Hi, our student robotics team needs a new match robot for this season's ball game, plus an identical one to practise on, so two a year. It has to pick up perforated plastic balls from the floor, carry three and throw them one at a time into a goal. The balls are nominally 124 mm and 80 g, but we measure 121 to 127. The goal's lip is 1 m up and we shoot from 1 to 3 m away. Balls soften as they wear, so students must be able to retune the throw without making new parts.

It starts inside the class's 18 inch (457 mm) cube and weighs under 15 kg, so that one person can carry it. It should cross the 3.6 m indoor field in about four seconds, and also move sideways and turn on the spot to aim. It will hit the wall nose first: count on 1,700 N across the front. At the end of a match it must lift one rear corner 25 mm, so that our partner can share the parking square. The rules allow eight motors at most and a 12 V pack (ours is 114 x 22 x 90 mm, 3 Ah). It carries two standard control hubs, 143 x 103 x 27 mm, and a swappable alliance sign on each side. One charge should last three matches of two and a half minutes.

Budget is middling: good bought parts where they matter, no luxuries. Students maintain it with hand tools between matches. We have a normal school workshop with machining, woodworking, welding and 3D printing, and local firms do sheet work, moulding, casting and finishing. Robot kit suppliers deliver within days.

**Design reasoning**

**What the throw and the wall ask for**

The ball leaves at about 65° from some 0.32 m up. To clear the lip from 3 m, its centre must rise about 0.74 m. Without drag that takes v = √(9.81 × 3² / (2 cos²65° × (3 tan65° − 0.74))) = 6.6 m/s. From 1 m it takes 4.4 m/s, so the thrower needs a controlled speed.

The wall load is 1,700 N, or 850 N on each side of the pickup. At 1.57 m/s an 11.6 kg robot carries ½ × 11.6 × 1.57² = 14 J. Stopping it at that peak force takes roughly 17 mm of spring travel; a stiffer nose sees more than that force at full speed.

**Six motors, and a drive that goes sideways**

Plain wheels can't move the robot sideways. Four steered and driven wheels can, but with a motor for each steering axis they use all eight and leave none for picking up or throwing. I choose four 96 mm mecanum wheels, each with its own 312 rpm gearmotor. Free speed is π × 0.096 × 312/60 = 1.57 m/s, against a mean of 0.9 m/s for the crossing. One motor for the intake and one for the flywheel make six. Six servos do the slower work.

The chassis is a 431.8 mm square deck of 3 mm 5052 aluminium, open at the front. Under each side hang two 80 mm deep channels with the wheels between them. Every axle thus has a bearing on both sides, and the drive belts run in the same space. Two small cross channels tie the inner rails behind the opening. At two robots a year, laser cutting, sawn profile and simple drilling jigs need no dies or moulds.

**Where three balls fit**

A vertical stack is 3 × 124 = 372 mm high. On a deck at 110 mm it reaches 482 mm, over the cube. In a straight line forward from the throat at x = 186 mm, the third ball's front would be at 496 mm, also too far. So the balls lie staggered: one in the throat, one ahead of it beside the centreline, and one higher on the soft stars.

A 50.8 mm roller of soft wheels lifts each ball up a curved ramp of 145 mm radius. The gap is 145 − 25.4 = 119.6 mm, so even a 121 mm ball is gripped. Two side stars and a low centre star then sweep the balls inward. Each side star also drives a belt along its arm. The rear pulleys leave only 120 mm between the belts, so the belts' lower edge runs 25 mm above the middle of a nominal ball, where a 127 mm ball is 118 mm wide.

**A gate that needs no extra actuator**

The feed roller above the throat is also the gate. Stopped, it presses a 124 mm ball 3.7 mm against the sloping toe of the hood, 7.5 mm short of the flywheel. A slot in the deck centres the ball, and a distance sensor sees it arrive. Two servos turn the roller from both ends: 2 × 0.46 N m / 12.7 mm = 72 N at stall.

**One flywheel and a hood that shifts**

Two flat flywheels, one on each side of the ball, would span 2 × 76 + 114 = 266 mm. With their side plates they reach into the parking foot's place, and they need a second motor or a drive across. A single 76.2 mm flywheel working against a curved hood fits between plates 150 mm apart.

At 4,500 rpm its rim runs at 18 m/s. A ball rolling on the fixed hood leaves at half that, 9 m/s, before slip and slowing. Four 48 g wheels, taken as plain discs, store about 15 J. A ball at 6.6 m/s takes about 3 J with its spin, so the flywheel slows by at least a tenth. A small roller at the hood's lip is belted and geared to turn against the flywheel, so it pushes the ball the same way and takes off backspin.

Rows of three holes, 5 mm apart, set the squeeze at the lip to about 5, 10 or 15 mm. That is the retuning for worn balls. I allow 150 N for the tightest setting. At the middle of the 160 mm span of the 3/8 inch hex shaft this gives 150 × 160/4 = 6.0 N m and about 67 MPa, against some 97 MPa of fatigue strength for 6061-T6.

The side plates are 12.7 mm HDPE, routed with each plate's bearing seats in one set-up. The hood is printed on its side, so that the layer lines run with the ball. The motor lies outside the right plate and drives through steel mitre gears. One milled aluminium box locates both the motor and the flywheel's bearing, because a plastic plate would not hold the gear mesh.

**Taking the knock**

The roller and the rounded noses of its printed arms stand 13 mm ahead of the deck and meet the wall together. The arms each have a deep block that reaches to the inner rail, with three M5 bolts through both. The roller is 63 mm above the middle of the block, so 850 N twists it with 54 N m. Taken as a solid 52 x 34 mm section, that is about 4 MPa of shear between the print's layers, with some bending on top. The real infill is half, so the stress will be higher.

**Lifting the corner**

A lead screw of 2 mm lead would hold without power, but 75 mm of travel at 50 rpm takes 45 s. A rack and a 20-tooth pinion of module 1 take about 1.4 s and 1.2 turns, within a five-turn servo's range. The servo's 2.1 N m gives 210 N at the 10 mm pitch radius, against 60 N for half the robot's weight. The rack is 12 mm aluminium bar, guided by acetal posts and by tongues in a printed frame.

**Printed parts and bought parts**

Brackets, stands, holders and ball guides are PETG prints, many with threaded inserts, so students can replace them overnight. Shafts are one size of hex bar, which lets one flanged bearing and one end screw serve almost everywhere. Motors, servos, belts, wheels, pulleys, mitre gears and electronics are bought, except for the small supply board.

**Wiring, assembly and pit work**

The battery feeds a 20 A fuse, a main switch and a small board that supplies both hubs and the servo power module. Most of the harness runs under the deck. Rubber lines the deck and rail openings it passes through, and no cable crosses a moving joint.

The stands and fuse box go on the bare deck first, while a driver still reaches their screws. Inner rails, drive motors, intake and side arms follow, then the parking foot and holders. The launcher is built on the bench and screwed down from below. Wheels go in from the side before the outer rails close. The hubs are plugged in last and the side walls cover them. The battery lifts straight out, and the signs slide out upward.

**Check against the brief**

- Starting cube: met as drawn, with width 444.5 mm, height 371 mm and length 456 mm, 1 mm under. M4 screws in 5 mm holes let the intake sit 1 mm further forward, so the length must be gauged before they are tightened. A hood cover centred on its roller would make the length 461 mm, nearly 4 mm over. The cover and the launcher plates' rear curve are therefore centred 5 mm ahead of the roller, which still turns 3.8 mm clear of the cover's shell and 2.1 mm clear of the ribs for its screws. The hood gear's teeth lie flush with the plates' rear edge, so a knock from behind at that height can reach them. That stays open until a smaller gear and a guard are drawn.
- Under 15 kg: met on estimate. The budget is 11.6 kg; with every screw and three balls it may come nearer 13 kg. To be weighed.
- Crossing time: to be tested. Four stalled drive motors would draw at least 4 × 2.4 × 32.7/12 = 26 A, above the fuse. The software must therefore never drive a motor at more than 6 V above or below what it generates at its encoder's speed, which halves this to at least 13 A. The launcher and intake motors and the servos draw theirs on top, so whether the 20 A fuse holds in play is to be tested; if it blows, the 6 V must come down.
- Sideways travel and turning: met by the wheel layout.
- Picking up and storing three balls of 121 to 127 mm: to be tested. The store has no roof, and the third ball may push the second one out on its way up. It then rests on the intake roller, which throws the ball out forward if it keeps turning. The intake must therefore run only while the driver holds its button, and the driver must let go once the third ball is up. If balls still escape, the store needs a roof.
- Throwing from 1 to 3 m: to be tested; speed is in hand on paper.
- Retuning without new parts: missed at the loosest of the three settings. The toe moves with the hood, and there a 121 mm ball stands 1.4 mm clear of the feed roller, which can't hold or feed it. The toe must become a separate, fixed part, and the gate's hold on a ball is then to be tested at each setting.
- 1,700 N on the front: to be tested, with the arm's block as the part to watch. The arms' noses are rigid, so a hit at full speed can exceed this load. The block's stress with bolt holes and real infill has to be worked out first, and the team asked whether 1,700 N covers such a hit.
- Corner lift of 25 mm: met in reach. The foot goes 36 mm below the wheels and stands behind them, so with the front wheels as pivot the rear wheel rises about 30 mm. There is no brake, so holding depends on the servo and is to be tested; if the foot sinks without power, it needs a latch.
- Motors: met, six of eight.
- Three matches: 150 W for 0.15 h is 22.5 Wh from a 36 Wh pack. Met on estimate, to be tested.
- Battery (in a 118 x 25 mm pocket) and swappable signs: met. Hubs: missed by 0.1 mm, as at their full 27 mm they touch the leaning panels, which must be hollowed there.
- Upkeep with hand tools between matches: to be tested. The battery and signs are quick to reach, but the hubs' plugs lie behind the side walls, and changing a drive belt means taking off a side wall, an outer rail and the wheel.
- Budget: not costed; to be priced before ordering.

design.py (build123d, millimetres) builds the pieces and their assembly, and ends with product, the parts list, where each made piece names the folder of its shop programs. Its other words: bodies: what moves as one, the first standing still; joins: how the copies of a body hold; joints: a tree, each at 0 in the pose drawn; stops: copies that meet at the end of a range; couples: gears, screws, belts and cables; rolls: how it runs on the floor; cables: drawn only; order: each copy with the way it comes from, and how far; show: about six seconds of the product at work; along: threaded on before the wire is fixed; prop: only held or worked on; yearly: how many are made in a year; spec: the ratings, loads, sizes and flows of such a product; drives: what moves each axis; tools: tool points with their payload. Part 1 of 4:

FILE: design.py
"""Competition robot that gathers, stores and throws three balls. x forward from the deck's rear edge, y to the left, z up."""

from collections import defaultdict
from contextlib import contextmanager
from math import acos, asin, atan2, cos, degrees, dist, hypot, pi, radians, sin, sqrt, tan

from build123d import *


FRONT, REAR, LEFT, RIGHT, UP, DOWN = (1, 0, 0), (-1, 0, 0), (0, 1, 0), (0, -1, 0), (0, 0, 1), (0, 0, -1)
SIDES = {1: "left", -1: "right"}


def polar(centre, radius, angle):
    return centre[0] + radius * cos(radians(angle)), centre[1] + radius * sin(radians(angle))


def bearing_of(a, b):
    return degrees(atan2(b[1] - a[1], b[0] - a[0]))


# ---------------------------------------------------------------- standard faces
GRID = 12.7
PLATE = 6.35  # quarter-inch plate, and prints of that thickness
HEX = 9.525  # 3/8 inch hex shafting
HEX_SLIP, HEX_COATED, HEX_PRINT, HEX_SOFT = 9.6, 9.7, 9.75, 9.1  # hex bores: cut, hard anodised, printed, stretched on
CLEAR = {3: 3.4, 4: 4.5, 5: 5.5}  # ISO 273, medium
BUTTON = {3: (5.7, 1.65), 4: (7.6, 2.2), 5: (9.5, 2.75), 6: (10.5, 3.3)}  # ISO 7380 heads
SINK_D, SINK = 8.5, 2.4  # counterbore of an M4 button head
INSERT_L = {3: 6, 4: 8}  # heat-set inserts, in holes of d + 1
CLINCH_HOLE, CLINCH_D = {4: 5.4, 5: 6.4}, {4: 7.9, 5: 8.7}  # self-clinching nuts
PILOT = {2.9: 2.3, 4.2: 3.3}  # thread-forming screws in plastic
SERVO_GRIP = 7.2  # walls that take a servo's screws
BEARING_D, BEARING_BODY, FLANGE_D, FLANGE, RING_D = 22.225, 5.5, 24.6, 1.6, 13.5  # FR6 flanged bearing, hex bore
SEAL_D, BALL_TRACK = 19.5, (16.6, 4)  # inside it
SEAT_METAL, SEAT_PRINT, SEAT = 22.21, 22.2, 22.15  # its pressed seats: in metal, reamed in prints, bored in acetal
SEAT_HDPE, SEAT_BRACKET = 22, 22.13  # those of the launcher's fast bearings, which stay tight at 80 degrees C
END_TAP, END_DRILL, END_CHAMFER = 12, 16, 1.0  # M5 in the shaft ends
CLIP_GROOVE, CLIP_T = 8, 1  # DIN 6799
SPACER_D = 13
BELT_PITCH, BELT_W, BELT_T, PITCH_LINE = 5, 9, 2.2, 0.57  # HTD 5M
PULLEY_BOSS, PULLEY_RIM, PULLEY_FACE = 2.2, 1, 9.5
PULLEY_W = PULLEY_FACE + 2 * PULLEY_RIM
PULLEY_L = PULLEY_BOSS + PULLEY_W
MODULE, BACKLASH = 1, 0.15
MOTOR_D, MOTOR_CAN, MOTOR_CAP, MOTOR_HOLES, MOTOR_HEX, MOTOR_SHAFT = 36, 57, 16, 16, 7, 24  # 36 mm gearmotor
SERVO_X, SERVO_W, SERVO_Z, SERVO_TAB = (-10, 30), 20, (-30.5, 7), 2.5  # standard servo, from its output and its tabs
SERVO_HOLES = [(x, y) for x in (-14, 34) for y in (-5, 5)]
SPLINE_D, SPLINE_TEETH, SPLINE_Z, ROD_ROOT = 6, 25, (10, 13.5), 14.6  # its output spline, and where the hex of an adapter begins
SPLINE_TOP, SERVO_STUB = SPLINE_Z[1], 1.5
PLUG_DEEP = 5  # keyed plugs: width, thickness and what stands out of the socket
PLUGS = {"Power plug": (10.2, 5.2, 5), "Motor plug": (7.9, 8, 7), "Sensor plug": (9.8, 4.5, 6), "Bus plug": (7.8, 4.5, 6), "Servo plug": (7.6, 2.6, 9)}  # XT30, VH 2, PH 4, PH 3, servo
BALL_D, BALL_WALL, BALL_HOLE = 124, 2, 21.5

# ---------------------------------------------------------------- chassis
LENGTH, DECK_Y, DECK_T = 34 * GRID, 17 * GRID, 3
DECK_Z = 110  # top of the deck
UNDER = DECK_Z - DECK_T
OPENING_X, OPENING_Y, STEP_X, STEP_Y = 276, 9.5 * GRID, 318, 108.3
SMALL_HOLE, LARGE_HOLE = 5, 6.5
INNER_ROW, OUTER_ROW, LARGE_ROWS = 10 * GRID, 16 * GRID, (11 * GRID, 13 * GRID, 15 * GRID)
COLUMNS = [GRID * (k + 0.5) for k in range(34)]
RAIL_H, RAIL_FLANGE, RAIL_WALL, RAIL_Y = 80, 17, 2.5, 138.3  # channel; RAIL_Y is the inner rail's back
RAIL_Z = UNDER - RAIL_H
RAIL_SCREWS = {INNER_ROW: (9, 18, 26, 32), OUTER_ROW: (1, 13, 24, 32)}  # columns
TIE, TIE_WALL, TIE_L, TIE_X = 20, 2, 268, (COLUMNS[1], COLUMNS[13])  # cross channels
STANDOFF_D, STANDOFF_Z, STANDOFF_X = 10, 92, (10, 153, LENGTH - 153, LENGTH - 10)
STANDOFF_L = DECK_Y - RAIL_WALL - RAIL_Y
CABLE_WINDOWS, CABLE_WINDOW, WINDOW_R = [(122.5, 85), (187, 85)], (48, 26), 8  # in the inner rail
WHEEL_D, WHEEL_HUB, WHEEL_X = 96, 45.5, (4 * GRID, 30 * GRID)  # mecanum wheels
AXLE_Z = WHEEL_D / 2
ROLLERS, ROLLER_D, ROLLER_L = 10, 15.5, 42
MECANUM = {1: "A", -1: "B"}  # the two hands of wheel
DRIVE_TEETH, DRIVE_BELTS, DRIVE_GEARBOX = 24, (275, 475), 45
DRIVE_SPANS = [(belt - DRIVE_TEETH * BELT_PITCH) / 2 for belt in DRIVE_BELTS]
DRIVE_X = (WHEEL_X[0] + DRIVE_SPANS[0], WHEEL_X[1] - DRIVE_SPANS[1])
AXLE_L = STANDOFF_L + 2 * BEARING_BODY

# ---------------------------------------------------------------- walls and signs
WALL_TOP, WALL_REAR_TOP, WALL_NOSE, WALL_STEP, WALL_SLOPE = 190, 232, 140, 151.7, 348
WALL_SCREWS, WALL_SINK = [(20, 64), (170, 96)], (12.5, 2.8)  # from both ends, into clinch nuts in the outer rail
PANEL_T, PANEL_Z, PANEL_KNEE, PANEL_TOP = 5, 212, 235, 285  # the hub's leads lie below it
PANEL_SCREWS = [(x, 222) for x in (25, WALL_STEP - 25)]
REAR_WALL_T, REAR_WALL_Y, REAR_WALL_H, REAR_WALL_SCREWS = 5, (INNER_ROW, 204.5), 120, (35, 85)
REAR_TAB_Y, REAR_TAB_W = 12 * GRID, 11.8  # the rear wall's foot in a notch of the deck
SIGN_X, SIGN_T, SIGN_FRAME_T, SIGN_Z, SIGN_STEP_Z = (159, 339.6), 3, 10, (165, 255), 200
SIGN_SCREWS = [(x, 182) for x in (166, 346)]
SIGN_FLOOR, SIGN_SKIRT_X = WALL_TOP + 1, 305  # the skirt ends clear of the star

# ---------------------------------------------------------------- intake
INTAKE = (419.7, 141)  # roller axis
INTAKE_WHEEL_D, INTAKE_WHEELS, INTAKE_SHAFT_L = 4 * GRID, 6, 20 * GRID
INTAKE_FIRST = -75  # outer face of the right-most wheel
INTAKE_Y, INTAKE_TOP = 8 * GRID, 146  # inner face and top edge of the arms
RAMP_R, RAMP_T, RAMP_LIP, RAMP_LOW = 145, 4, 356.6, 8.5
RAMP_SCREWS = [polar(INTAKE, RAMP_R + 7, angle) for angle in (201, 218, 235)]
INTAKE_BOLTS, INTAKE_NUT_SEAT = [(332, 68), (360, 78), (388, 88)], 9  # M5, through the arm and the rail
INTAKE_BLOCK, INTAKE_BLOCK_R, INTAKE_BLOCK_ROOT = [INTAKE_BOLTS[0], (372, 68), INTAKE_BOLTS[-1], (356, 88)], 7, 3  # the block between arm and rail: its corners and its root fillet
SMALL_TEETH, INTAKE_BELT, INTAKE_GEARBOX = 14, 450, 33
INTAKE_SPAN = (INTAKE_BELT - SMALL_TEETH * BELT_PITCH) / 2
INTAKE_MOTOR = polar(INTAKE, INTAKE_SPAN, 201)  # the belt passes 7 under the deck's edge
INTAKE_SHIM = 1.5
INTAKE_PULLEY_Y = INTAKE_Y + BEARING_BODY + INTAKE_SHIM
INTAKE_CLIPS = (-INTAKE_Y + FLANGE, INTAKE_Y - FLANGE - CLIP_T, INTAKE_PULLEY_Y + PULLEY_L)

# ---------------------------------------------------------------- launcher
FLYWHEEL, FLYWHEEL_D, FLYWHEEL_CORE_D = (162, 277), 6 * GRID, 64
FEED, SEGMENT = (213, 237.5), 2 * GRID  # the feed roller is the gate: at rest it pins a ball to the hood's toe, 7 short of the flywheel
COUNTER_TEETH, COUNTER_SPAN = 12, 130  # 325-5M belt
COUNTER_GEAR, HOOD_GEAR = 40, 37
COUNTER = polar(FLYWHEEL, COUNTER_SPAN, 154.2)
HOOD_ROLLER = polar(COUNTER, MODULE * (COUNTER_GEAR + HOOD_GEAR) / 2, 160)
LAUNCHER_Y, LAUNCHER_T, LAUNCHER_FRONT, NOSE_R = 75, GRID, 176, 23
LAUNCHER_OUT = LAUNCHER_Y + LAUNCHER_T
LAUNCHER_SCREWS = (38, 88, 154)  # between the cross channels and the drive motors, for the driver
CHEEK_OUT, BUSH_D = 73, 20
CHEEK_Y = CHEEK_OUT - PLATE
CHEEK_SCREWS = [(74.4, 269.5), (FLYWHEEL[0], 222.5)]
CHEEK_EDGE = ((29, 313.5), (126, 284.5))
STOP_X, STOP_H, STOP_SCREWS = (59, 90), 13, [(67, 308.5), (83, 304)]
HOOD, HOOD_R, HOOD_T, HOOD_LIP, HOOD_END = (160, 273), 152, 12, 4, 160  # two skins on a light core, thinning to a lip
THROAT_X, TOE_ANGLE, TOE_TIP = 185.7, 30, 0.8  # where a ball waits, and the slope from the deck up to the hood
THROAT_SLOT = (FEED[0], 0, 50, 36)  # in the deck: it centres a ball and lets it dip under the feed roller, so that the squeeze stays below 7
SENSOR, SENSOR_SIZE, SENSOR_EAR, SENSOR_SIGHT = (128, 172), (17, 36, 10), 4, 8  # sees the back of the waiting ball
SENSOR_SCREWS = [(SENSOR[0], SENSOR[1] + z) for z in (-14, 14)]
HOOD_SCREWS = [polar(HOOD, HOOD_R + HOOD_T / 2, angle) for angle in (167, 200, 232)]  # the lowest lies above the fuse box, for the key
HOOD_STEP, SLOT_SINK = 5, 3  # rows of three holes set the squeeze at the lip to about 5, 10 or 15
COVER, COVER_R, COVER_T, COVER_ARC = (HOOD_ROLLER[0] + 5, HOOD_ROLLER[1]), 24.5, 3, (80, 215)  # its centre lies ahead of the roller's, for the starting cube
COVER_SCREWS = [polar(HOOD_ROLLER, 19.3, angle) for angle in (80, 230)]
BRACKET_POSTS, POST_D, BRACKET_Y, BRACKET_SINK = [(20.6, 319.5), (69.5, 321.5), (33, 357)], 8.5, (110.7, 118.8), 2.1
LAUNCH_PULLEY_Y = 95.4  # inner rim of both pulleys
MOTOR_TILT, MOTOR_Y = 20, -106.4
BOX_HALF, BOX_H, BOX_WALL, BOX_REAR, BOX_BORE = 25.4, 3 * GRID, 6.4, 37.4, 27.5  # bevel box
BOX_WINDOW, BOX_STEP, BOX_SEAM = 22, 6.7, (1, 0.3)
BOX_PILOT, BOX_SHAFT_HOLE, BOX_BACKING = (FLANGE_D + 0.1, FLANGE + 0.1), 16, (44, 1.5)  # the bearing's flange centres the box in the plate
BOX_PLUG_D, BOX_PLUG_L, BOX_PLUG_PULL, BOX_PLUG_FLANGE, BOX_PLUG_GROOVE = BOX_BORE - 0.1, 10.5, 6, (31, 1), (2, 5.2, 25.4)  # the hole takes a hook, and grease
BOX_PLUG_SEAT = BOX_PLUG_FLANGE[0] + 0.2
BOX_SIDE = -MOTOR_Y - LAUNCHER_Y - PLATE
BOX_SCREWS = [(x, z) for x in (-11, 11) for z in (-13.5, 13.5)]
BOX_SET_SCREW_Y = sum(BOX_PLUG_GROOVE[:2]) / 2 - BOX_SIDE  # from below, into the plug's groove
MOTOR_EARS = [(y, z) for y, high in ((-21.5, 13), (15.5, 15.5)) for z in (-high, high)]
MITRE_TEETH, BIG_MITRE = 20, 1.25
BIG_MITRE_BACK = BOX_SIDE - BEARING_BODY

# ---------------------------------------------------------------- stars and side arms
STAR_D, STAR_T, STAR_Z, FINGERS = 127, 10, 161, 8
ROOT, ARM_ANGLE, ARM_BELT = (194.3, 73), 25.6, 425
ARM_SPAN = (ARM_BELT - SMALL_TEETH * BELT_PITCH) / 2
STAR = polar(ROOT, ARM_SPAN, ARM_ANGLE)
ARM_Z, ARM_REAR, ARM_OUT, ARM_HOLES = 211, 178.7, 145.7, [(229.4, 84.3), (332.7, 133)]  # the belts run 25 above a ball's middle, so that a ball of 127 passes the roots
ARM_PULLEY_Z = ARM_Z - FLANGE - PULLEY_L
UPRIGHT_Z, UPRIGHT_TOP = DECK_Z - BEARING_BODY, ARM_Z + BEARING_BODY
STAND_W, STAND_Y, STAND_TOP_SCREWS, STAND_SCREWS = 28, (103.5, 144), (111, 136), [(-8, 111), (8, 111)]
STAR_SERVO_Z, STAR_STAND_SCREWS = STAR_Z - ROD_ROOT, (0, 35.3)  # a servo stands under each side star, its case toward the rear
SIDE_SERVO_Y, SIDE_ROD, SERVO_CHEEK_Y = 164.8, 29.7, 152.3  # both side servos turn the feed roller
COUPLING_D, COUPLING_L, COUPLING_WEB, COUPLING_PLAY = 14, 18, 2, 0.5
COUPLING_Y = SIDE_SERVO_Y - ROD_ROOT - SIDE_ROD - COUPLING_PLAY - COUPLING_WEB / 2
FEED_END = COUPLING_Y - COUPLING_WEB / 2 - COUPLING_PLAY
FEED_CLIPS = (-CHEEK_OUT - FLANGE - CLIP_T, CHEEK_OUT + FLANGE)
BRACKET_SCREWS = [(-27, 156), (27, 156)]
SOCKET_Z, SOCKET_OUT, SOCKET_SCREWS = (168, 188), 171.3, (-6, 6)
CENTRE_STAR, STAR_COLLAR_D, STAR_COLLAR_T, STAR_COLLAR_EDGE, COUNTERSINK_D = (260.2, -3 * GRID), 20, 2.2, 1.2, 6.8
CENTRE_COVER_T, CENTRE_SINK, CENTRE_MOUNT_T, CENTRE_HOLE = 2.95, 1.8, 8, 20  # the star runs low under a flat collar: it sweeps a ball to the left of its hub
CENTRE_SCREWS = [(CENTRE_STAR[0], -89.7), polar(CENTRE_STAR, 27, 225)]

# ---------------------------------------------------------------- parking foot; s runs square to the rack and t along it, from the pinion
PINION, PINION_TEETH, PINION_W, LIFT_TILT = (59.6, 248), 20, 13.2, 18
RACK, RACK_Y, RACK_T, LIFT_TRAVEL = 12, 146, (-216, 121), 75
RACK_PITCH_S = MODULE * PINION_TEETH / 2
RACK_BACK = RACK_PITCH_S - MODULE + RACK
GROOVE_S, GROOVE_W, GROOVE_DEEP = 16, 4, 2
TONGUE_T, STOP_T, YOKE_T = (-136, -112), -141, (-42, -18)
LIFT_Y, LIFT_FRONT, LIFT_TOP, LIFT_FOOT = (OPENING_Y, 171.2), 41, 43, 3.5
GUIDE_POSTS, GUIDE_POST_D, GUIDE_POST_L = (-12, 35), 8, 29
GUIDE_POST_Y = (RACK + GUIDE_POST_D) / 2 + 0.2
LIFT_ROD = LIFT_Y[1] - ROD_ROOT - (LIFT_Y[0] + PLATE - BEARING_BODY)
LIFT_HOLES = [(x, y) for x in COLUMNS[:3] for y in (INNER_ROW, LARGE_ROWS[1])]
LIFT_SCREWS = LIFT_HOLES[2:]  # the rear wall half covers the first pair

# ---------------------------------------------------------------- electrics
HOLDER_X, HOLDER_Y, HOLDER_TOP, HOLDER_FOOT = (REAR_WALL_T, 12 * GRID), (177.6, 184), 223, 3.5
HOLDER_SCREWS = [(COLUMNS[2], LARGE_ROWS[2]), (COLUMNS[6], LARGE_ROWS[2])]
HUB, HUB_L, HUB_H, HUB_EDGE, HUB_T, HUB_GRIP = (76.5, 169.5), 143, 103, 13.5, 26.5, 10.5
HUB_HOLES = [(HUB[0] + x, HUB[1] + z) for x in (-64, 64) for z in (-44, 44)]  # 128 x 88 pattern
HUB_SOCKETS = {"supply": ("Power plug", 63, 30), "bus": ("Bus plug", -63, 0), "link": ("Bus plug", -63, -15),  # on its face: plug, along and up from the middle
               **{f"motor {k}": ("Motor plug", 63, 15 - 15 * k) for k in range(4)}, **{f"encoder {k}": ("Sensor plug", 52, 7.5 - 15 * k) for k in range(4)},
               **{f"sensor {k}": ("Sensor plug", -52, 22.5 - 15 * k) for k in range(4)}, **{f"servo {k}": ("Servo plug", 10 - 4 * k, -45) for k in range(6)}}
HUB_SLOT = (123, 191, 48, 11)  # through the deck: x, y, length, width
MODULE_X, MODULE_Z, MODULE_T = (33, 119), (125, 173), 16  # servo power module
MODULE_HOLES = [(37, 169), (115, 129)]
MODULE_ROWS = (138, 147, 160)  # its sockets lie on its inner face, ahead of the lift: plug, x, z
MODULE_SOCKETS = {"supply": ("Power plug", 91, MODULE_ROWS[2]), "bus": ("Bus plug", 104.5, MODULE_ROWS[2]), **{f"servo {k}": ("Servo plug", 91 + 9.5 * (k % 3), MODULE_ROWS[k // 3]) for k in range(6)}}
MODULE_HOLE = (100.5, 148, 27, 17)
BATTERY, BATTERY_SIZE, CRADLE_TOP, CRADLE_FLOOR = (89, -158.6), (114, 22, 90), 180, HOLDER_FOOT + SINK
CRADLE_SCREWS = [(45, BATTERY[1]), (135, BATTERY[1])]
CRADLE_X, CRADLE_Y, POCKET_PLAY = 25.5, -139.3, 1.5
PAD_AT, PAD_SIZE = (100, 171), (24, 12, 2.3)  # two foam pads, squeezed by a third, keep the battery in a turn-over
BATTERY_FUSE, BATTERY_FUSE_SIZE = (-40, 80), (11, 3.8, 9)  # mini blade, in the pack's inner side
INLET, INLET_BODY, INLET_RIM = (49, -112), (7.4, 12.4, 12), 1.2  # the battery plugs in beside the switch
SWITCH, SWITCH_HOLE, SWITCH_PLATE_T, SWITCH_SCREWS = (25.5, -120.2), 20.2, 4, [(50, -126), (50, -134)]
FUSE_BOX, FUSE_BOX_H, BOARD_Z, BOARD_T = (88.2, -106), 17, 5, 1.6  # the box's and the board's origin
BOARD_X, BOARD_Y, BOARD_TONGUE = (-24, 33.5), 13.8, (11.6, -30.8)
BOARD_HOLES, FUSE_BOX_EARS = [(-20, 9.5), (29.5, -9.5)], [(-30, 10), (39.5, 10)]
BOARD_PLUGS, BOARD_FUSE, BOARD_LAMP = {"J1": -9, "J2": 2.5, "J3": 14, "J4": 25.5}, (0, -24), (-19, -6)
BOARD_PLUS = {"J1": 1, "J2": 1, "J3": 1, "J4": -1}  # the side of each plug's plus pin
HARNESS_HOLE, HARNESS_R = (143, -105, 17, 27), 3
GROMMET_HOLE, SIDE_GROMMET, STAR_GROMMET = 9, (COLUMNS[14], LARGE_ROWS[2]), (STAR[0] + 16.5, STAR[1])  # the holes pass a servo's plug
POWER_PLUG_Z = BOARD_Z + BOARD_T + 10.1  # the top of the board's XT30 halves


# ================================================================ drawing aids
BASE = (Align.CENTER, Align.CENTER, Align.MIN)
CUT = Mode.SUBTRACT


def wrap(*circles):
    """The face inside a string laid anticlockwise round circles (x, y, r); it leaves those with r < 0 outside."""
    runs = []
    for (x0, y0, r0), (x1, y1, r1) in zip(circles, circles[1:] + circles[:1]):
        heading = atan2(y1 - y0, x1 - x0) + asin((r0 - r1) / hypot(x1 - x0, y1 - y0))
        runs.append((heading, (x0 + r0 * sin(heading), y0 - r0 * cos(heading)), (x1 + r1 * sin(heading), y1 - r1 * cos(heading))))
    edges = []
    for (x, y, r), (come, _, start), (go, end, far) in zip(circles, runs[-1:] + runs[:-1], runs):
        if r:
            middle = come + ((go - come) % (2 * pi) if r > 0 else -((come - go) % (2 * pi))) / 2
            edges.append(Edge.make_three_point_arc(start, (x + r * sin(middle), y - r * cos(middle)), end))
        edges.append(Edge.make_line(end, far))
    return Face(Wire(edges))


def rounded(*corners):
    """The face of an anticlockwise polygon of corners (x, y) or (x, y, radius)."""
    circles = []
    for before, (x, y, *radius), after in zip(corners[-1:] + corners[:-1], corners, corners[1:] + corners[:1]):
        come, go = bearing_of(before, (x, y)), bearing_of((x, y), after)
        turn = (go - come + 180) % 360 - 180
        r = sum(radius) * (1 if turn > 0 else -1)
        circles.append((*polar((x, y), r / cos(radians(turn / 2)), come + turn / 2 + 90), r))
    return wrap(*circles)


def sector(centre, inner, outer, start, end):
    """The face between two radii and two angles."""
    arcs = [[polar(centre, r, a) for a in angles] for r, angles in ((outer, (start, (start + end) / 2, end)), (inner, (end, (start + end) / 2, start)))]
    return Face(Wire([Edge.make_three_point_arc(*arcs[0]), Edge.make_line(arcs[0][2], arcs[1][0]),
                      Edge.make_three_point_arc(*arcs[1]), Edge.make_line(arcs[1][2], arcs[0][0])]))


def gable(x, width, bottom, top):
    """A window whose roof prints without support."""
    eaves = top - width / 2
    return rounded((x - width / 2, bottom), (x + width / 2, bottom), (x + width / 2, eaves), (x, top), (x - width / 2, eaves))


def side_plane(y=0):
    """A sketch plane at y, in which the sketch's x and y are the robot's x and z."""
    return Plane.XZ.offset(-y)


def across(points, y):
    """Points (x, z) of a side view, at y."""
    return [(x, y, z) for x, z in points]


def level(points, z):
    return [(x, y, z) for x, y in points]


def block(xs, ys, zs, mode=Mode.ADD):
    with Locations((sum(xs) / 2, sum(ys) / 2, sum(zs) / 2)):
        Box(*(abs(b - a) for a, b in (xs, ys, zs)), mode=mode)


def bosses(points, way, d, length, mode=Mode.ADD):
    with Locations(*[Plane(point, z_dir=way) for point in points]):
        Cylinder(d / 2, length, align=BASE, mode=mode)


def holes(points, way, d, depth):
    bosses(points, way, d, depth, CUT)


def insert_holes(points, way, size, depth=None):
    holes(points, way, size + 1, depth or INSERT_L[size] + 3)


def sunk_holes(points, way, depth):
    """Counterbored holes for M4 button heads."""
    holes(points, way, CLEAR[4], depth)
    holes(points, way, SINK_D, SINK)


def hexagon(flats, z0, z1, mode=Mode.ADD):
    """A hex prism along z, its flats toward x."""
    extrude(Pos(0, 0, z0) * Face(Wire.make_polygon([polar((0, 0), flats / sqrt(3), 30 + 60 * k) for k in range(6)])), amount=z1 - z0, dir=UP, mode=mode)


def turned(*profile, mode=Mode.ADD):
    """Revolves a polygon of (radius, z) about z."""
    revolve(Face(Wire.make_polygon([(r, 0, z) for r, z in profile])), Axis.Z, mode=mode)


def plug_face(kind, play=0):
    """Two bevelled corners key a plug."""
    x, y, key = PLUGS[kind][0] / 2 + play, PLUGS[kind][1] / 2 + play, 0.8
    return rounded((-x, -y), (x, -y), (x, y - key), (x - key, y), (key - x, y), (-x, y - key))


def sockets(*seats):
    """Each seat is a kind of plug and the place of the socket's mouth."""
    for kind, place in seats:
        extrude(place * Pos(0, 0, -PLUG_DEEP) * plug_face(kind, 0.05), amount=PLUG_DEEP + 0.5, mode=CUT)


def facing(point, way, x_dir=None):
    return Plane(point, x_dir=x_dir or (LEFT if abs(way[0]) > 0.5 else FRONT), z_dir=way).location


def flank(teeth, module, radius):
    """Half a 20 degree involute tooth's angle at a radius, in degrees."""
    pitch = module * teeth / 2
    involute = lambda r: tan(a := acos(min(pitch * cos(radians(20)) / r, 1))) - a
    return degrees((pi * module - BACKLASH) / (4 * pitch) + involute(pitch) - involute(radius))


def gear_face(teeth):
    """A spur gear's outline, with a tooth on +x."""
    pitch = MODULE * teeth / 2
    root, tip = pitch - 1.25 * MODULE, pitch + MODULE
    foot = max(root, pitch * cos(radians(20)))
    radii, edges = (foot, (foot + tip) / 2, tip), []
    for k in range(teeth):
        middle = k * 360 / teeth
        rise, fall = ([polar((0, 0), r, middle + way * flank(teeth, MODULE, r)) for r in radii[::-way]] for way in (-1, 1))
        gap = [polar((0, 0), root, middle + flank(teeth, MODULE, foot)), polar((0, 0), root, middle + 360 / teeth - flank(teeth, MODULE, foot))]
        edges += [Edge.make_three_point_arc(*rise), Edge.make_line(rise[2], fall[0]), Edge.make_three_point_arc(*fall)]
        next_foot = polar((0, 0), foot, middle + 360 / teeth - flank(teeth, MODULE, foot))
        floor = [fall[2], *gap, next_foot] if foot > root + 0.2 else [fall[2], next_foot]
        edges += [Edge.make_line(a, b) for a, b in zip(floor, floor[1:])]
    return Face(Wire(edges))


def pulley_radius(teeth):
    return teeth * BELT_PITCH / (2 * pi) - PITCH_LINE


def tilted(centre, angle, u, v):
    """A point of a side view, in axes through centre whose u dips forward by angle."""
    return polar(polar(centre, u, -angle), v, 90 - angle)


def on_lift(s, t):
    return tilted(PINION, LIFT_TILT, s, t)


def on_box(u, v):
    return tilted(FLYWHEEL, MOTOR_TILT, u, v)


def on_centre_servo(u, v):
    """A point of the deck, along and across the centre star's servo."""
    return CENTRE_STAR[0] + v, CENTRE_STAR[1] - u


def both_ends(points):
    """A rail's holes and their twins from its other end, so that one rail serves both sides."""
    return list(dict.fromkeys((round(x, 3), z) for near, z in points for x in (near, LENGTH - near)))


def both_sides(points):
    return [(x, side * y) for x, y in points for side in SIDES]


def square_of(centre, size):
    return [(centre[0] + a * size / 2, centre[1] + b * size / 2) for a in (-1, 1) for b in (-1, 1)]


# ================================================================ chassis
DECK_SEATS, DECK_GROMMETS = both_sides([ROOT]), both_sides([SIDE_GROMMET, STAR_GROMMET])
DECK_SCREWS = (both_sides([(x, LAUNCHER_Y + LAUNCHER_T / 2) for x in LAUNCHER_SCREWS] + [(ROOT[0] + x, y) for x, y in STAND_SCREWS]
                          + [(FEED[0] + x, y) for x, y in BRACKET_SCREWS] + [(STAR[0] - x, STAR[1]) for x in STAR_STAND_SCREWS] + HOLDER_SCREWS)
               + CRADLE_SCREWS + [p for p in LIFT_SCREWS if p[1] != INNER_ROW])
DECK_SMALL_SCREWS = CENTRE_SCREWS + [(FUSE_BOX[0] + x, FUSE_BOX[1] + y) for x, y in FUSE_BOX_EARS]
RACK_SLOT = (28.2, RACK_Y, 39.6, RACK + 1.5)
DECK_SLOTS = [RACK_SLOT, MODULE_HOLE, HARNESS_HOLE, HUB_SLOT, (HUB_SLOT[0], -HUB_SLOT[1], *HUB_SLOT[2:])]  # x, y, length, width


def free_on_deck(point, d):
    """Whether a grid hole leaves a web to every other opening."""
    web = d / 2 + DECK_T
    return (all(dist(point, p) > web + size / 2 for others, size in ((DECK_SEATS, SEAT_METAL), (DECK_SCREWS, CLEAR[4]), (DECK_GROMMETS, GROMMET_HOLE)) for p in others)
            and all(abs(point[0] - x) > web + a / 2 or abs(point[1] - y) > web + b / 2 for x, y, a, b in DECK_SLOTS))


def make_deck():
    small = both_sides([(x, y) for x in COLUMNS for y in (INNER_ROW, OUTER_ROW)])
    small += both_sides([(COLUMNS[13], 3 * GRID)]) + [(COLUMNS[24], -9 * GRID)]
    large = both_sides([(x, y) for x in COLUMNS[::2] for y in LARGE_ROWS]) + [(CENTRE_STAR[0], -CENTRE_STAR[1])]
    with BuildPart() as deck:
        with BuildSketch():
            add(rounded((0, -DECK_Y, 1), (LENGTH, -DECK_Y, PLATE), (LENGTH, -OPENING_Y, PLATE), (STEP_X, -OPENING_Y, 1), (STEP_X, -STEP_Y, 1),
                        (OPENING_X, -STEP_Y, 1), (OPENING_X, OPENING_Y, 1), (LENGTH, OPENING_Y, PLATE), (LENGTH, DECK_Y, PLATE), (0, DECK_Y, 1)))
            for points, d in (([p for p in small if free_on_deck(p, SMALL_HOLE)], SMALL_HOLE), ([p for p in large if free_on_deck(p, LARGE_HOLE)], LARGE_HOLE),
                              (DECK_SEATS, SEAT_METAL), (DECK_GROMMETS, GROMMET_HOLE), ([CENTRE_STAR], CENTRE_HOLE), (DECK_SCREWS, CLEAR[4]), (DECK_SMALL_SCREWS, CLEAR[3])):
                with Locations(*points):
                    Circle(d / 2, mode=CUT)
            for slot in DECK_SLOTS:
                with Locations(slot[:2]):
                    RectangleRounded(*slot[2:], 1.5 if slot == RACK_SLOT else HARNESS_R, mode=CUT)
            with Locations(THROAT_SLOT[:2]):
                SlotOverall(*THROAT_SLOT[2:], mode=CUT)
            with Locations(*both_sides([(0, REAR_TAB_Y)])):
                RectangleRounded(2 * REAR_WALL_T + 0.4, REAR_TAB_W + 0.4, 0.5, mode=CUT)
        extrude(amount=DECK_T)
    return deck.part


def make_rail(row, bores, windows):
    """A channel with its back on y = 0 and its flanges toward -y; row is where its hole row lies."""
    with BuildPart() as rail:
        block((0, LENGTH), (-RAIL_FLANGE, 0), (RAIL_Z, UNDER))
        block((0, LENGTH), (-RAIL_FLANGE, -RAIL_WALL), (RAIL_Z + RAIL_WALL, UNDER - RAIL_WALL), CUT)
        holes([(x, row, UNDER) for x in COLUMNS], DOWN, SMALL_HOLE, RAIL_H)
        holes(across([(x, AXLE_Z) for x in WHEEL_X], 0), RIGHT, SEAT_METAL, RAIL_WALL)
        for points, d in (([(x, STANDOFF_Z) for x in STANDOFF_X], CLEAR[4]), *bores):
            holes(across(both_ends(points), 0), RIGHT, d, RAIL_WALL)
        with BuildSketch(side_plane()):
            for x, z, length, height in windows:
                with Locations(*both_ends([(x, z)])):
                    RectangleRounded(length, height, WINDOW_R) if length > height else Circle(height / 2)
        extrude(amount=RAIL_WALL, mode=CUT)
    return rail.part


def make_inner_rail():
    motor_screws = [p for x in DRIVE_X for p in square_of((x, AXLE_Z), MOTOR_HOLES)]
    windows = [*[(*at, *CABLE_WINDOW) for at in CABLE_WINDOWS], (90, AXLE_Z, 24, 24), (166, AXLE_Z, 24, 24), *[(x, AXLE_Z, 12, 12) for x in DRIVE_X]]
    return make_rail(INNER_ROW - RAIL_Y, [(motor_screws, CLEAR[4]), (INTAKE_BOLTS, CLEAR[5])], windows)


def make_outer_rail():
    """Its windows let a key through to the drive motors' screws."""
    return make_rail(OUTER_ROW - DECK_Y, [(WALL_SCREWS, CLINCH_HOLE[5])], [(110, 61, 74, 56), (LENGTH / 2, 60, 116, 54), (44, 82, 26, 26)])


def make_cross_channel():
    with BuildPart() as channel:
        Box(TIE, TIE_L, TIE, align=BASE)
        with Locations((0, 0, TIE_WALL)):
            Box(TIE - 2 * TIE_WALL, TIE_L, TIE, align=BASE, mode=CUT)
        holes([(0, side * INNER_ROW, 0) for side in SIDES], UP, CLINCH_HOLE[4], TIE_WALL)
    return channel.part


def tapped_end(z, way, size=5, core=4.2):
    holes([(0, 0, z)], way, size, END_TAP)
    holes([(0, 0, z)], way, core, END_DRILL)


def make_standoff():
    with BuildPart() as standoff:
        Cylinder(STANDOFF_D / 2, STANDOFF_L, align=BASE)
        chamfer(standoff.edges().filter_by(GeomType.CIRCLE), 0.5)
        tapped_end(0, UP, 4, 3.3)
        tapped_end(STANDOFF_L, DOWN, 4, 3.3)
    return standoff.part


# Hex shafts: length, tapped ends, and where E-clip grooves begin.
SHAFTS = {
    "Axle": (AXLE_L, 2, ()),
    "Intake shaft": (INTAKE_SHAFT_L, 0, [y + INTAKE_SHAFT_L / 2 for y in INTAKE_CLIPS]),
    "Flywheel shaft": (LAUNCH_PULLEY_Y + PULLEY_W - MOTOR_Y - BIG_MITRE * 8.4 - BUTTON[5][1], 2, ()),
    "Hood roller shaft": (LAUNCH_PULLEY_Y - 0.5 + LAUNCHER_Y + BEARING_BODY, 2, ()),
    "Countershaft": (BRACKET_Y[0] - LAUNCHER_OUT + 2 * BEARING_BODY, 2, ()),
    "Feed shaft": (2 * FEED_END, 0, [y + FEED_END for y in FEED_CLIPS]),
    "Upright shaft": (UPRIGHT_TOP - UPRIGHT_Z, 2, ()),
}


def make_shaft(name):
    length, tapped, grooves = SHAFTS[name]
    corner = HEX / sqrt(3)
    with BuildPart() as shaft:
        hexagon(HEX, 0, length)
        for z, way in ((0, 1), (length, -1)):
            turned((corner - END_CHAMFER, z), (corner + 1, z), (corner + 1, z + way * (END_CHAMFER + 1)), mode=CUT)
            if tapped:
                tapped_end(z, (0, 0, way))
        for z in grooves:
            turned((CLIP_GROOVE / 2, z - 0.05), (corner + 1, z - 0.05), (corner + 1, z + CLIP_T + 0.05), (CLIP_GROOVE / 2, z + CLIP_T + 0.05), mode=CUT)
    return shaft.part


SPACERS = {
    "Short spacer": CHEEK_OUT - BEARING_BODY - 2.5 * SEGMENT,
    "Roller spacer": LAUNCHER_Y - FLANGE - 2.5 * SEGMENT,
    "Half-inch spacer": GRID,
    "Box spacer": LAUNCHER_Y + PLATE - FLANGE - 2.5 * SEGMENT,
    "Intake shim": INTAKE_SHIM,
    "Root spacer": (ARM_PULLEY_Z - DECK_Z - FLANGE) / 2,
    "Star spacer": ARM_PULLEY_Z - STAR_Z - STAR_T,
}


def make_spacer(name):
    with BuildPart() as spacer:
        Cylinder(SPACER_D / 2, SPACERS[name], align=BASE)
        hexagon(HEX_PRINT, 0, SPACERS[name], CUT)
    return spacer.part


# Spur gears: teeth, face width, hub length, hex bore. The hub lies on z = 0.
GEARS = {
    "Hood gear": (HOOD_GEAR, PLATE, LAUNCH_PULLEY_Y - 0.5 - PLATE - LAUNCHER_Y - BEARING_BODY, HEX_COATED),
    "Counter gear": (COUNTER_GEAR, LAUNCH_PULLEY_Y - LAUNCHER_OUT - FLANGE - 0.6, 0.6, HEX_COATED),
    "Pinion": (PINION_TEETH, PINION_W, 0, HEX_SLIP),
}


def make_gear(name):
    teeth, face, hub, bore = GEARS[name]
    with BuildPart() as gear:
        with BuildSketch(Plane.XY.offset(hub)):
            add(gear_face(teeth))
        extrude(amount=face)
        if hub:
            Cylinder(SPACER_D / 2, hub, align=BASE)
        hexagon(bore, 0, hub + face, CUT)
    return gear.part


# ================================================================ walls and signs
def make_side_wall(side):
    """A cover only: it clears the heads of the screws that tie the rails."""
    with BuildPart() as wall:
        with BuildSketch(side_plane()):
            add(rounded((0, RAIL_Z, PLATE), (LENGTH, RAIL_Z, PLATE), (LENGTH, WALL_NOSE, 3), (WALL_SLOPE, WALL_TOP, 10),
                        (WALL_STEP, WALL_TOP, 4), (WALL_STEP, WALL_REAR_TOP, 1.5), (0, WALL_REAR_TOP, PLATE)))
            with Locations(*[(x, AXLE_Z) for x in WHEEL_X]):
                Circle(13, mode=CUT)
            with Locations((147, 60), (LENGTH - 147, 60)):
                RectangleRounded(122, 38, 12, mode=CUT)
        extrude(amount=PLATE, dir=LEFT)
        sunk_holes(across(PANEL_SCREWS + SIGN_SCREWS, PLATE), RIGHT, PLATE)
        holes(across(both_ends(WALL_SCREWS), PLATE), RIGHT, CLEAR[5], PLATE)
        holes(across(both_ends(WALL_SCREWS), PLATE), RIGHT, *WALL_SINK)
        holes(across([(x, STANDOFF_Z) for x in STANDOFF_X], PLATE), RIGHT, SINK_D, PLATE)
        if side < 0:
            mirror(about=Plane.XZ, mode=Mode.REPLACE)
    return wall.part


def make_leaning_panel():
    """Guards a hub. Its outer face lies on y = 0, its middle on x = 0."""
    with BuildPart() as panel:
        with BuildSketch(Plane.YZ):
            add(rounded((-PANEL_T, PANEL_Z), (0, PANEL_Z), (0, PANEL_KNEE), (-PLATE, PANEL_TOP, 1.5), (-PLATE - PANEL_T, PANEL_TOP, 1.5), (-PANEL_T, PANEL_KNEE)))
        extrude(amount=WALL_STEP / 2, both=True)
        with BuildSketch(side_plane()):
            with Locations(*[(side * WALL_STEP / 2, PANEL_TOP) for side in SIDES]):
                RegularPolygon(PLATE, 4)  # takes the top corners off
        extrude(amount=3 * PANEL_T, mode=CUT)
        insert_holes([(x - WALL_STEP / 2, 0, z) for x, z in PANEL_SCREWS], RIGHT, 4, PANEL_T)
    return panel.part


def make_rear_wall(side):
    (inner, outer), top = REAR_WALL_Y, DECK_Z + REAR_WALL_H
    with BuildPart() as wall:
        with BuildSketch(Plane.YZ):
            add(rounded((inner, DECK_Z, 7), (outer, DECK_Z, 5.5), (outer, top, 5.5), (inner, top, 7)))
            with Locations((REAR_TAB_Y, DECK_Z)):
                Rectangle(REAR_TAB_W, 2 * DECK_T)
        extrude(amount=REAR_WALL_T)
        screws = [(0, sum(HOLDER_Y) / 2, DECK_Z + z) for z in REAR_WALL_SCREWS]
        holes(screws, FRONT, CLEAR[3], REAR_WALL_T)
        holes(screws, FRONT, 6.2, SINK)
        if side < 0:
            mirror(about=Plane.XZ, mode=Mode.REPLACE)
    return wall.part


def make_sign_frame(side):
    """Holds the alliance sign in a slot. Its outer face lies on y = 0."""
    (ear_x, ear_z), (skirt, top), rear = SIGN_SCREWS[1], SIGN_Z, WALL_STEP + 0.3
    low, high = ear_z - PLATE, ear_z + PLATE
    with BuildPart() as frame:
        with BuildSketch(side_plane()):
            add(rounded((rear, skirt), (SIGN_SKIRT_X, skirt), (SIGN_SKIRT_X + low - skirt, low), (ear_x, low), (ear_x, high), (SIGN_X[1], high),
                        (SIGN_X[1], top, PLATE), (SIGN_X[0], top, PLATE), (SIGN_X[0], SIGN_STEP_Z, PLATE), (rear, SIGN_STEP_Z)))
            with Locations(SIGN_SCREWS[1]):
                Circle(PLATE)
        extrude(amount=SIGN_FRAME_T)
        block((SIGN_X[0] + 1.5, SIGN_X[1] - 1.5), (-1.3 - SIGN_T - 0.5, -1.3), (SIGN_FLOOR, top), CUT)
        block((SIGN_X[0] + PLATE, SIGN_X[1] - PLATE), (-2, 0), (SIGN_FLOOR + 4, top), CUT)
        insert_holes(across(SIGN_SCREWS, 0), RIGHT, 4, 8.5)
        if side < 0:
            mirror(about=Plane.XZ, mode=Mode.REPLACE)
    return frame.part


def make_sign():
    with BuildPart() as sign:
        with BuildSketch():
            RectangleRounded(SIGN_X[1] - SIGN_X[0] - 3.6, SIGN_Z[1] - SIGN_FLOOR, PLATE, align=(Align.CENTER, Align.MIN))
        extrude(amount=SIGN_T)
    return sign.part


# ================================================================ intake
def edge_strips(centre, radius, start, end, half):
    """The 45 degree strips along both edges of a curved ball track; their fillets are chamfers."""
    for side in SIDES:
        section = [(radius + 0.5, half), (radius - PLATE, half), (radius - PLATE, half - 1), (radius + 0.5, half - PLATE - 1.5)]
        corners = [(x, side * y, z) for r, y in section for x, z in [polar(centre, r, start)]]
        revolve(Face(Wire.make_polygon(corners)), Axis((centre[0], 0, centre[1]), RIGHT), end - start)


def screw_ribs(centre, middle, screws):
    """Ribs for inserts along the back of a curved ball track."""
    for screw in screws:
        add(wrap((*screw, 5.5), *[(*polar(centre, middle, bearing_of(centre, screw) + spread), 1) for spread in (4, -4)]))


def make_ramp():
    top = 180 + degrees(asin((INTAKE[1] - DECK_Z) / RAMP_R))
    middle = RAMP_R + RAMP_T / 2
    lip = 180 + degrees(acos((INTAKE[0] - RAMP_LIP + RAMP_T / 2) / middle))
    with BuildPart() as ramp:
        with BuildSketch(side_plane()):
            add(sector(INTAKE, RAMP_R, RAMP_R + RAMP_T, top, lip))
            with Locations(polar(INTAKE, middle, lip)):
                Circle(RAMP_T / 2 - 0.05)
            screw_ribs(INTAKE, middle, RAMP_SCREWS)
        extrude(amount=INTAKE_Y, both=True)
        edge_strips(INTAKE, RAMP_R, top + 2, lip - 1, INTAKE_Y)
        for side in SIDES:  # the lip runs out into each arm
            with BuildSketch(Plane.XY.offset(RAMP_LOW)):
                with Locations((RAMP_LIP + PLATE / 2 - 2, side * (INTAKE_Y - PLATE / 2))):
                    Rectangle(PLATE + 2, PLATE)
                with Locations((RAMP_LIP + PLATE, side * (INTAKE_Y - PLATE - 0.8))):
                    Circle(PLATE, mode=CUT)
            extrude(amount=RAMP_T)
        block((0, LENGTH), (-DECK_Y, DECK_Y), (0, RAMP_LOW), CUT)
        block((0, OPENING_X + 0.3), (-DECK_Y, DECK_Y), (UNDER - 0.5, DECK_Z + 1), CUT)
        for side in SIDES:
            insert_holes(across(RAMP_SCREWS, side * INTAKE_Y), (0, -side, 0), 4)
    return ramp.part


def make_intake_arm(side):
    """Its inner face lies on y = 0. A block reaches to the rail, and three bolts through both take a knock on the roller. The left one also carries the intake motor."""
    rear, nose, reach = OPENING_X + 2, INTAKE_WHEEL_D / 2, RAIL_Y - RAIL_WALL - INTAKE_Y
    with BuildPart() as arm:
        with BuildSketch(side_plane()):
            add(wrap((*INTAKE, nose), (INTAKE[0] - 33, INTAKE_TOP + 5, -5), (rear + 6, INTAKE_TOP - 6, 6), (rear, UNDER - 0.5, 0),
                     (RAMP_SCREWS[0][0] - 3, UNDER - 6.5, 6), (*RAMP_SCREWS[0], 7), (*RAMP_SCREWS[1], 13), (*RAMP_SCREWS[2], 8), (RAMP_LIP, RAMP_LOW + 5, 5), (WHEEL_X[1] + 3, AXLE_Z - 2, -12)))
            if side > 0:
                add(wrap((*INTAKE_MOTOR, 21), (*RAMP_SCREWS[1], 8), (290, 95, 6)))
            add(rounded((308, 100, 6), (352, 100, 6), (352, 130, 6), (308, 130, 6)), mode=CUT)
        extrude(amount=PLATE, dir=LEFT)
        with BuildSketch(side_plane(PLATE)):
            add(wrap(*[(*corner, INTAKE_BLOCK_R) for corner in INTAKE_BLOCK]))
        extrude(amount=reach - PLATE, dir=LEFT)
        outer_face = arm.faces().filter_by(Plane.XZ).group_by(Axis.Y)[1][0]
        fillet(outer_face.inner_wires().sort_by(SortBy.LENGTH)[-1].edges(), INTAKE_BLOCK_ROOT)
        holes(across(INTAKE_BOLTS, 0), LEFT, CLEAR[5], reach)
        with BuildSketch(side_plane()):
            with Locations(*INTAKE_BOLTS):
                RegularPolygon(7.95 / 2, 6, major_radius=False, rotation=30)  # ISO 7040 M5, pressed in
        extrude(amount=INTAKE_NUT_SEAT, dir=LEFT, mode=CUT)
        holes(across([INTAKE], 0), LEFT, SEAT_PRINT, PLATE)
        sunk_holes(across(RAMP_SCREWS, PLATE), RIGHT, PLATE)
        if side > 0:
            sunk_holes(across(square_of(INTAKE_MOTOR, MOTOR_HOLES), PLATE), RIGHT, PLATE)
            holes(across([INTAKE_MOTOR], 0), LEFT, 10, PLATE)
        else:
            mirror(about=Plane.XZ, mode=Mode.REPLACE)
    return arm.part


# ================================================================ launcher
HOOD_HOLES = [(x + k * HOOD_STEP, z) for x, z in HOOD_SCREWS for k in (-1, 0, 1)]


def hood_slots(width):
    with Locations(*HOOD_SCREWS):
        SlotCenterToCenter(2 * HOOD_STEP, width)


def box_recess():
    """The right plate's recess for the bevel box, open to the front."""
    half = BOX_H / 2 + 0.25
    return rounded((*on_box(-BOX_HALF - 4, -half), 3.5), on_box(45, -half), on_box(45, 40), on_box(7, 40), on_box(7, half), (*on_box(-BOX_HALF - 4, half), 3.5))


def make_launcher_plate(side):
    """Its inner face lies on y = 0. The left one carries the countershaft, the right one the bevel box."""
    with BuildPart() as plate:
        with BuildSketch(side_plane()):
            add(wrap((3, DECK_Z + 3, 3), (LAUNCHER_FRONT - 3, DECK_Z + 3, 3), (LAUNCHER_FRONT + 10, 239.5, -10), (*FLYWHEEL, NOSE_R), (*COVER, COVER_R)))
            add(rounded((62, 172, 10), (112, 142, 10), (158, 142, 10), (158, 205, 10), (122, 243, 10), (40, 243, 10)), mode=CUT)
            add(rounded((26, 259, 6), (60, 259, 6), (60, 301, 6), (26, 301, 6)), mode=CUT)
        extrude(amount=LAUNCHER_T, dir=LEFT)
        with BuildSketch(side_plane(LAUNCHER_T)):
            hood_slots(SINK_D)
        extrude(amount=SLOT_SINK, mode=CUT)
        holes(across([HOOD_ROLLER] + [FLYWHEEL, COUNTER] * (side > 0), 0), LEFT, SEAT_HDPE, LAUNCHER_T)
        holes(across(COVER_SCREWS + HOOD_HOLES, 0), LEFT, CLEAR[3], LAUNCHER_T)
        holes(across(COVER_SCREWS, LAUNCHER_T), RIGHT, 6.4, SLOT_SINK)
        holes(across(CHEEK_SCREWS, 0), LEFT, 5, LAUNCHER_T)
        holes(across(STOP_SCREWS, 0), LEFT, PILOT[2.9], LAUNCHER_T)
        holes([(x, LAUNCHER_T / 2, DECK_Z) for x in LAUNCHER_SCREWS], UP, PILOT[4.2], 20)
        if side > 0:
            insert_holes(across(BRACKET_POSTS, LAUNCHER_T), RIGHT, 3, LAUNCHER_T)
        else:
            holes(across([on_box(*p) for p in BOX_SCREWS], 0), LEFT, CLEAR[3], LAUNCHER_T)
            with BuildSketch(side_plane(LAUNCHER_T)):
                add(box_recess())
            extrude(amount=LAUNCHER_T - PLATE, mode=CUT)
            holes(across([FLYWHEEL], PLATE), RIGHT, *BOX_PILOT)
            holes(across([FLYWHEEL], 0), LEFT, BOX_SHAFT_HOLE, PLATE)
            mirror(about=Plane.XZ, mode=Mode.REPLACE)
    return plate.part


def cheek_edge(x):
    (x0, z0), (x1, z1) = CHEEK_EDGE
    return z0 + (z1 - z0) * (x - x0) / (x1 - x0)

def make_cheek(side):
    """A side of the ball track, and the arm of the feed roller. Its inner face lies on y = 0. The left one carries the ball sensor."""
    gap = LAUNCHER_Y - CHEEK_OUT
    with BuildPart() as cheek:
        with BuildSketch(side_plane()):
            add(wrap((70, DECK_Z + 5.3, 5), (LAUNCHER_FRONT - 5, DECK_Z + 5.3, 5), (LAUNCHER_FRONT + 10, 212, -10), (*FEED, 14.5), (197, 267, 0),
                     (*CHEEK_EDGE[1], 0), (*CHEEK_EDGE[0], 0), (17, 321.5, 6), (8, 321.5, 6), (*HOOD_HOLES[0], 6), (0, 262, 6), (*HOOD_HOLES[3], 8)))
            with Locations(FLYWHEEL):
                Circle(FLYWHEEL_D / 2)
            add(rounded((66, 184, 10), (112, 156, 10), (112, 245, 10), (42, 245, 10)), mode=CUT)
        extrude(amount=PLATE, dir=LEFT)
        bosses(across(CHEEK_SCREWS, PLATE), LEFT, 12, gap)
        with BuildSketch(side_plane(PLATE)):
            hood_slots(9)
        extrude(amount=gap, dir=LEFT)
        holes(across(HOOD_HOLES, 0), LEFT, CLEAR[3], PLATE + gap)
        holes(across(CHEEK_SCREWS, 0), LEFT, CLEAR[5], PLATE + gap)
        holes(across([FEED], 0), LEFT, SEAT_PRINT, PLATE)
        holes(across([FLYWHEEL], 0), LEFT, BUSH_D, PLATE)
        if side > 0:
            holes(across([SENSOR], 0), LEFT, SENSOR_SIGHT, PLATE)
            holes(across(SENSOR_SCREWS, 0), LEFT, PILOT[2.9], PLATE)
        else:
            holes(across([on_box(*p) for p in BOX_SCREWS], 0), LEFT, 7, PLATE)  # for the heads of the bevel box's screws, and their key
            mirror(about=Plane.XZ, mode=Mode.REPLACE)
    return cheek.part


BUSH_BORE, BUSH_FLANGE, BUSH_RIM, BUSH_L, GLUE_LINE, LEAD_IN = 14, 24, 1.75, 6, 0.12, 0.5


def make_cheek_bush():
    """Closes the cheek round the flywheel's spacers; glued in, so that the cheek prints flat."""
    with BuildPart() as bush:
        seat = BUSH_D / 2 - GLUE_LINE
        turned((BUSH_BORE / 2, BUSH_RIM), (BUSH_FLANGE / 2, BUSH_RIM), (BUSH_FLANGE / 2, 0), (seat, 0), (seat, LEAD_IN - BUSH_L), (seat - LEAD_IN, -BUSH_L), (BUSH_BORE / 2, -BUSH_L))
    return bush.part


def make_stop_block(side):
    """Bears on the cheek's top edge against the ball's thrust. Its outer face lies on y = 0."""
    (x0, x1), top = STOP_X, cheek_edge(STOP_X[0]) + STOP_H
    with BuildPart() as stop:
        with BuildSketch(side_plane()):
            add(rounded((x0, cheek_edge(x0), 1), (x1, cheek_edge(x1), 1.5), (x1, top - 8, 2), (x0 + 7, top, 6), (x0, top - 6)))
        extrude(amount=PLATE)
        holes(across(STOP_SCREWS, -PLATE), LEFT, CLEAR[3], PLATE)
        holes(across(STOP_SCREWS, -PLATE), LEFT, 6.2, SINK)
        if side < 0:
            mirror(about=Plane.XZ, mode=Mode.REPLACE)
    return stop.part


def make_hood():
    back, lip = HOOD_END + 6, polar(HOOD, HOOD_R + HOOD_LIP / 2, HOOD_END)
    foot = (THROAT_X - BALL_D / 2 * tan(radians(TOE_ANGLE / 2)), DECK_Z)
    tip, crest = (polar(foot, rise / sin(radians(TOE_ANGLE)), 180 - TOE_ANGLE) for rise in (TOE_TIP, 2 * HOOD_T))
    with BuildPart() as hood:
        with BuildSketch(side_plane()):
            add(sector(HOOD, HOOD_R, HOOD_R + HOOD_LIP, HOOD_END, back))
            add(sector(HOOD, HOOD_R, HOOD_R + HOOD_T, back, 273))
            add(wrap((*lip, 1.5), (*polar(HOOD, HOOD_R + HOOD_T - 5.05, back), 5)))
            with Locations(lip):
                Circle(HOOD_LIP / 2 - 0.05)
            add(rounded((tip[0], DECK_Z), (LAUNCHER_FRONT, DECK_Z), (LAUNCHER_FRONT, crest[1]), crest, tip), mode=CUT)
        extrude(amount=CHEEK_Y, both=True)
        edge_strips(HOOD, HOOD_R, 185, 228, CHEEK_Y)
        block((0, LENGTH), (-DECK_Y, DECK_Y), (DECK_Z - 2 * HOOD_T, DECK_Z), CUT)
        for side in SIDES:
            insert_holes(across(HOOD_SCREWS, side * CHEEK_Y), (0, -side, 0), 3)
    return hood.part


def make_hood_cover():
    with BuildPart() as cover:
        with BuildSketch(side_plane()):
            add(sector(COVER, COVER_R - COVER_T, COVER_R, *COVER_ARC))
            with Locations(*[polar(COVER, COVER_R - COVER_T / 2, angle) for angle in COVER_ARC]):
                Circle(COVER_T / 2 - 0.05)
            with Locations(*COVER_SCREWS):
                Circle(4.5)
        extrude(amount=LAUNCHER_Y, both=True)
        for side in SIDES:
            insert_holes(across(COVER_SCREWS, side * LAUNCHER_Y), (0, -side, 0), 3)
    return cover.part


def make_gear_bracket():
    """Carries the countershaft's outer bearing on three posts, whose feet lie on y = 0. It comes off from outside, for the belt."""
    inner, outer = (y - LAUNCHER_OUT for y in BRACKET_Y)
    with BuildPart() as bracket:
        with BuildSketch(side_plane(inner)):
            add(wrap(*[(*post, POST_D / 2 + 0.3) for post in BRACKET_POSTS]))
            with Locations(COUNTER):
                Circle(15)
        extrude(amount=outer - inner, dir=LEFT)
        bosses(across(BRACKET_POSTS, 0), LEFT, POST_D, inner)
        holes(across(BRACKET_POSTS, outer), RIGHT, CLEAR[3], outer)
        holes(across(BRACKET_POSTS, outer), RIGHT, 6.1, BRACKET_SINK)
        holes(across([COUNTER], inner), LEFT, SEAT_BRACKET, outer - inner)
    return bracket.part


def make_bevel_box():
    """The apex of the mitre gears is its origin; the motor lies along -x, the flywheel shaft along +y. Its bores locate the motor's spigot and the flywheel's bearing."""
    outer_side, inner_side = -BOX_SIDE, BOX_SIDE - PLATE
    with BuildPart() as box:
        with BuildSketch():
            add(rounded((-BOX_REAR, outer_side), (BOX_HALF, outer_side), (BOX_HALF, BOX_SIDE), (-BOX_HALF, BOX_SIDE),
                        (-BOX_HALF, BOX_SIDE - BOX_STEP), (-BOX_REAR, BOX_SIDE - BOX_STEP)))
            RectangleRounded(2 * (BOX_HALF - BOX_WALL), 2 * inner_side, 5.5, mode=CUT)  # round corners
        extrude(amount=BOX_H / 2, both=True)
        holes([(0, outer_side, 0)], LEFT, BOX_BORE, PLATE)
        holes([(0, outer_side, 0)], LEFT, BOX_PLUG_SEAT, BOX_PLUG_FLANGE[1])
        holes([(0, BOX_SIDE, 0)], RIGHT, SEAT_METAL, PLATE)
        block((-BOX_HALF - BOX_SEAM[0], -BOX_HALF), (outer_side, BOX_SIDE), (BOX_H / 2 - BOX_SEAM[1], BOX_H / 2), CUT)
        holes([(BOX_HALF, 0, 0)], REAR, BOX_WINDOW, BOX_WALL)
        holes([(-BOX_REAR, 0, 0)], FRONT, BOX_BORE, BOX_REAR - BOX_HALF + BOX_WALL + 1)
        holes(across(BOX_SCREWS, BOX_SIDE), RIGHT, 3, PLATE)
        holes([(0, BOX_SET_SCREW_Y, -BOX_H / 2)], UP, 3, BOX_H / 2)
        holes([(-BOX_REAR, y, z) for y, z in MOTOR_EARS], FRONT, 3, 7)
        holes([(-BOX_REAR, y, z) for y, z in MOTOR_EARS], FRONT, 2.5, 10)
    return box.part


def make_box_backing():
    """Spreads the pull of the bevel box's screws over the plastic plate."""
    with BuildPart() as backing:
        with BuildSketch():
            Circle(BOX_BACKING[0] / 2)
            Circle(BOX_SHAFT_HOLE / 2, mode=CUT)
            with Locations(*BOX_SCREWS):
                Circle(CLEAR[3] / 2, mode=CUT)
        extrude(amount=BOX_BACKING[1])
    return backing.part


def make_box_plug():
    """Closes the hole through which the flywheel's mitre gear goes in. Its flange stops it short of the gears; a set screw in its groove keeps it."""
    near, far, core = BOX_PLUG_GROOVE
    with BuildPart() as plug:
        Cylinder(BOX_PLUG_D / 2, BOX_PLUG_L, align=BASE)
        chamfer(plug.edges().group_by(Axis.Z)[-1], LEAD_IN)
        bosses([(0, 0, 0)], UP, *BOX_PLUG_FLANGE)
        turned((core / 2, near), (BOX_BORE / 2, near), (BOX_BORE / 2, far), (core / 2, far), mode=CUT)
        holes([(0, 0, 0)], UP, BOX_PLUG_PULL, BOX_PLUG_L)
    return plug.part


# ================================================================ side arms and stars
def make_arm_plate():
    inner = lambda along: (*polar(polar(ROOT, along, ARM_ANGLE), 41.4, ARM_ANGLE - 90), -30)
    with BuildPart() as plate:
        with BuildSketch():
            add(wrap((*ROOT, 14), inner(34), inner(ARM_SPAN - 28), (*STAR, 16), (246.5, ARM_OUT + 10, -10), (ARM_REAR + 1, ARM_OUT - 1, 1), (ARM_REAR + 1, 80, 1)))
            for points, d in (([ROOT, STAR], SEAT), (ARM_HOLES, LARGE_HOLE), ([(ROOT[0], y) for y in STAND_TOP_SCREWS], CLEAR[4])):
                with Locations(*points):
                    Circle(d / 2, mode=CUT)
        extrude(amount=PLATE)
    return plate.part
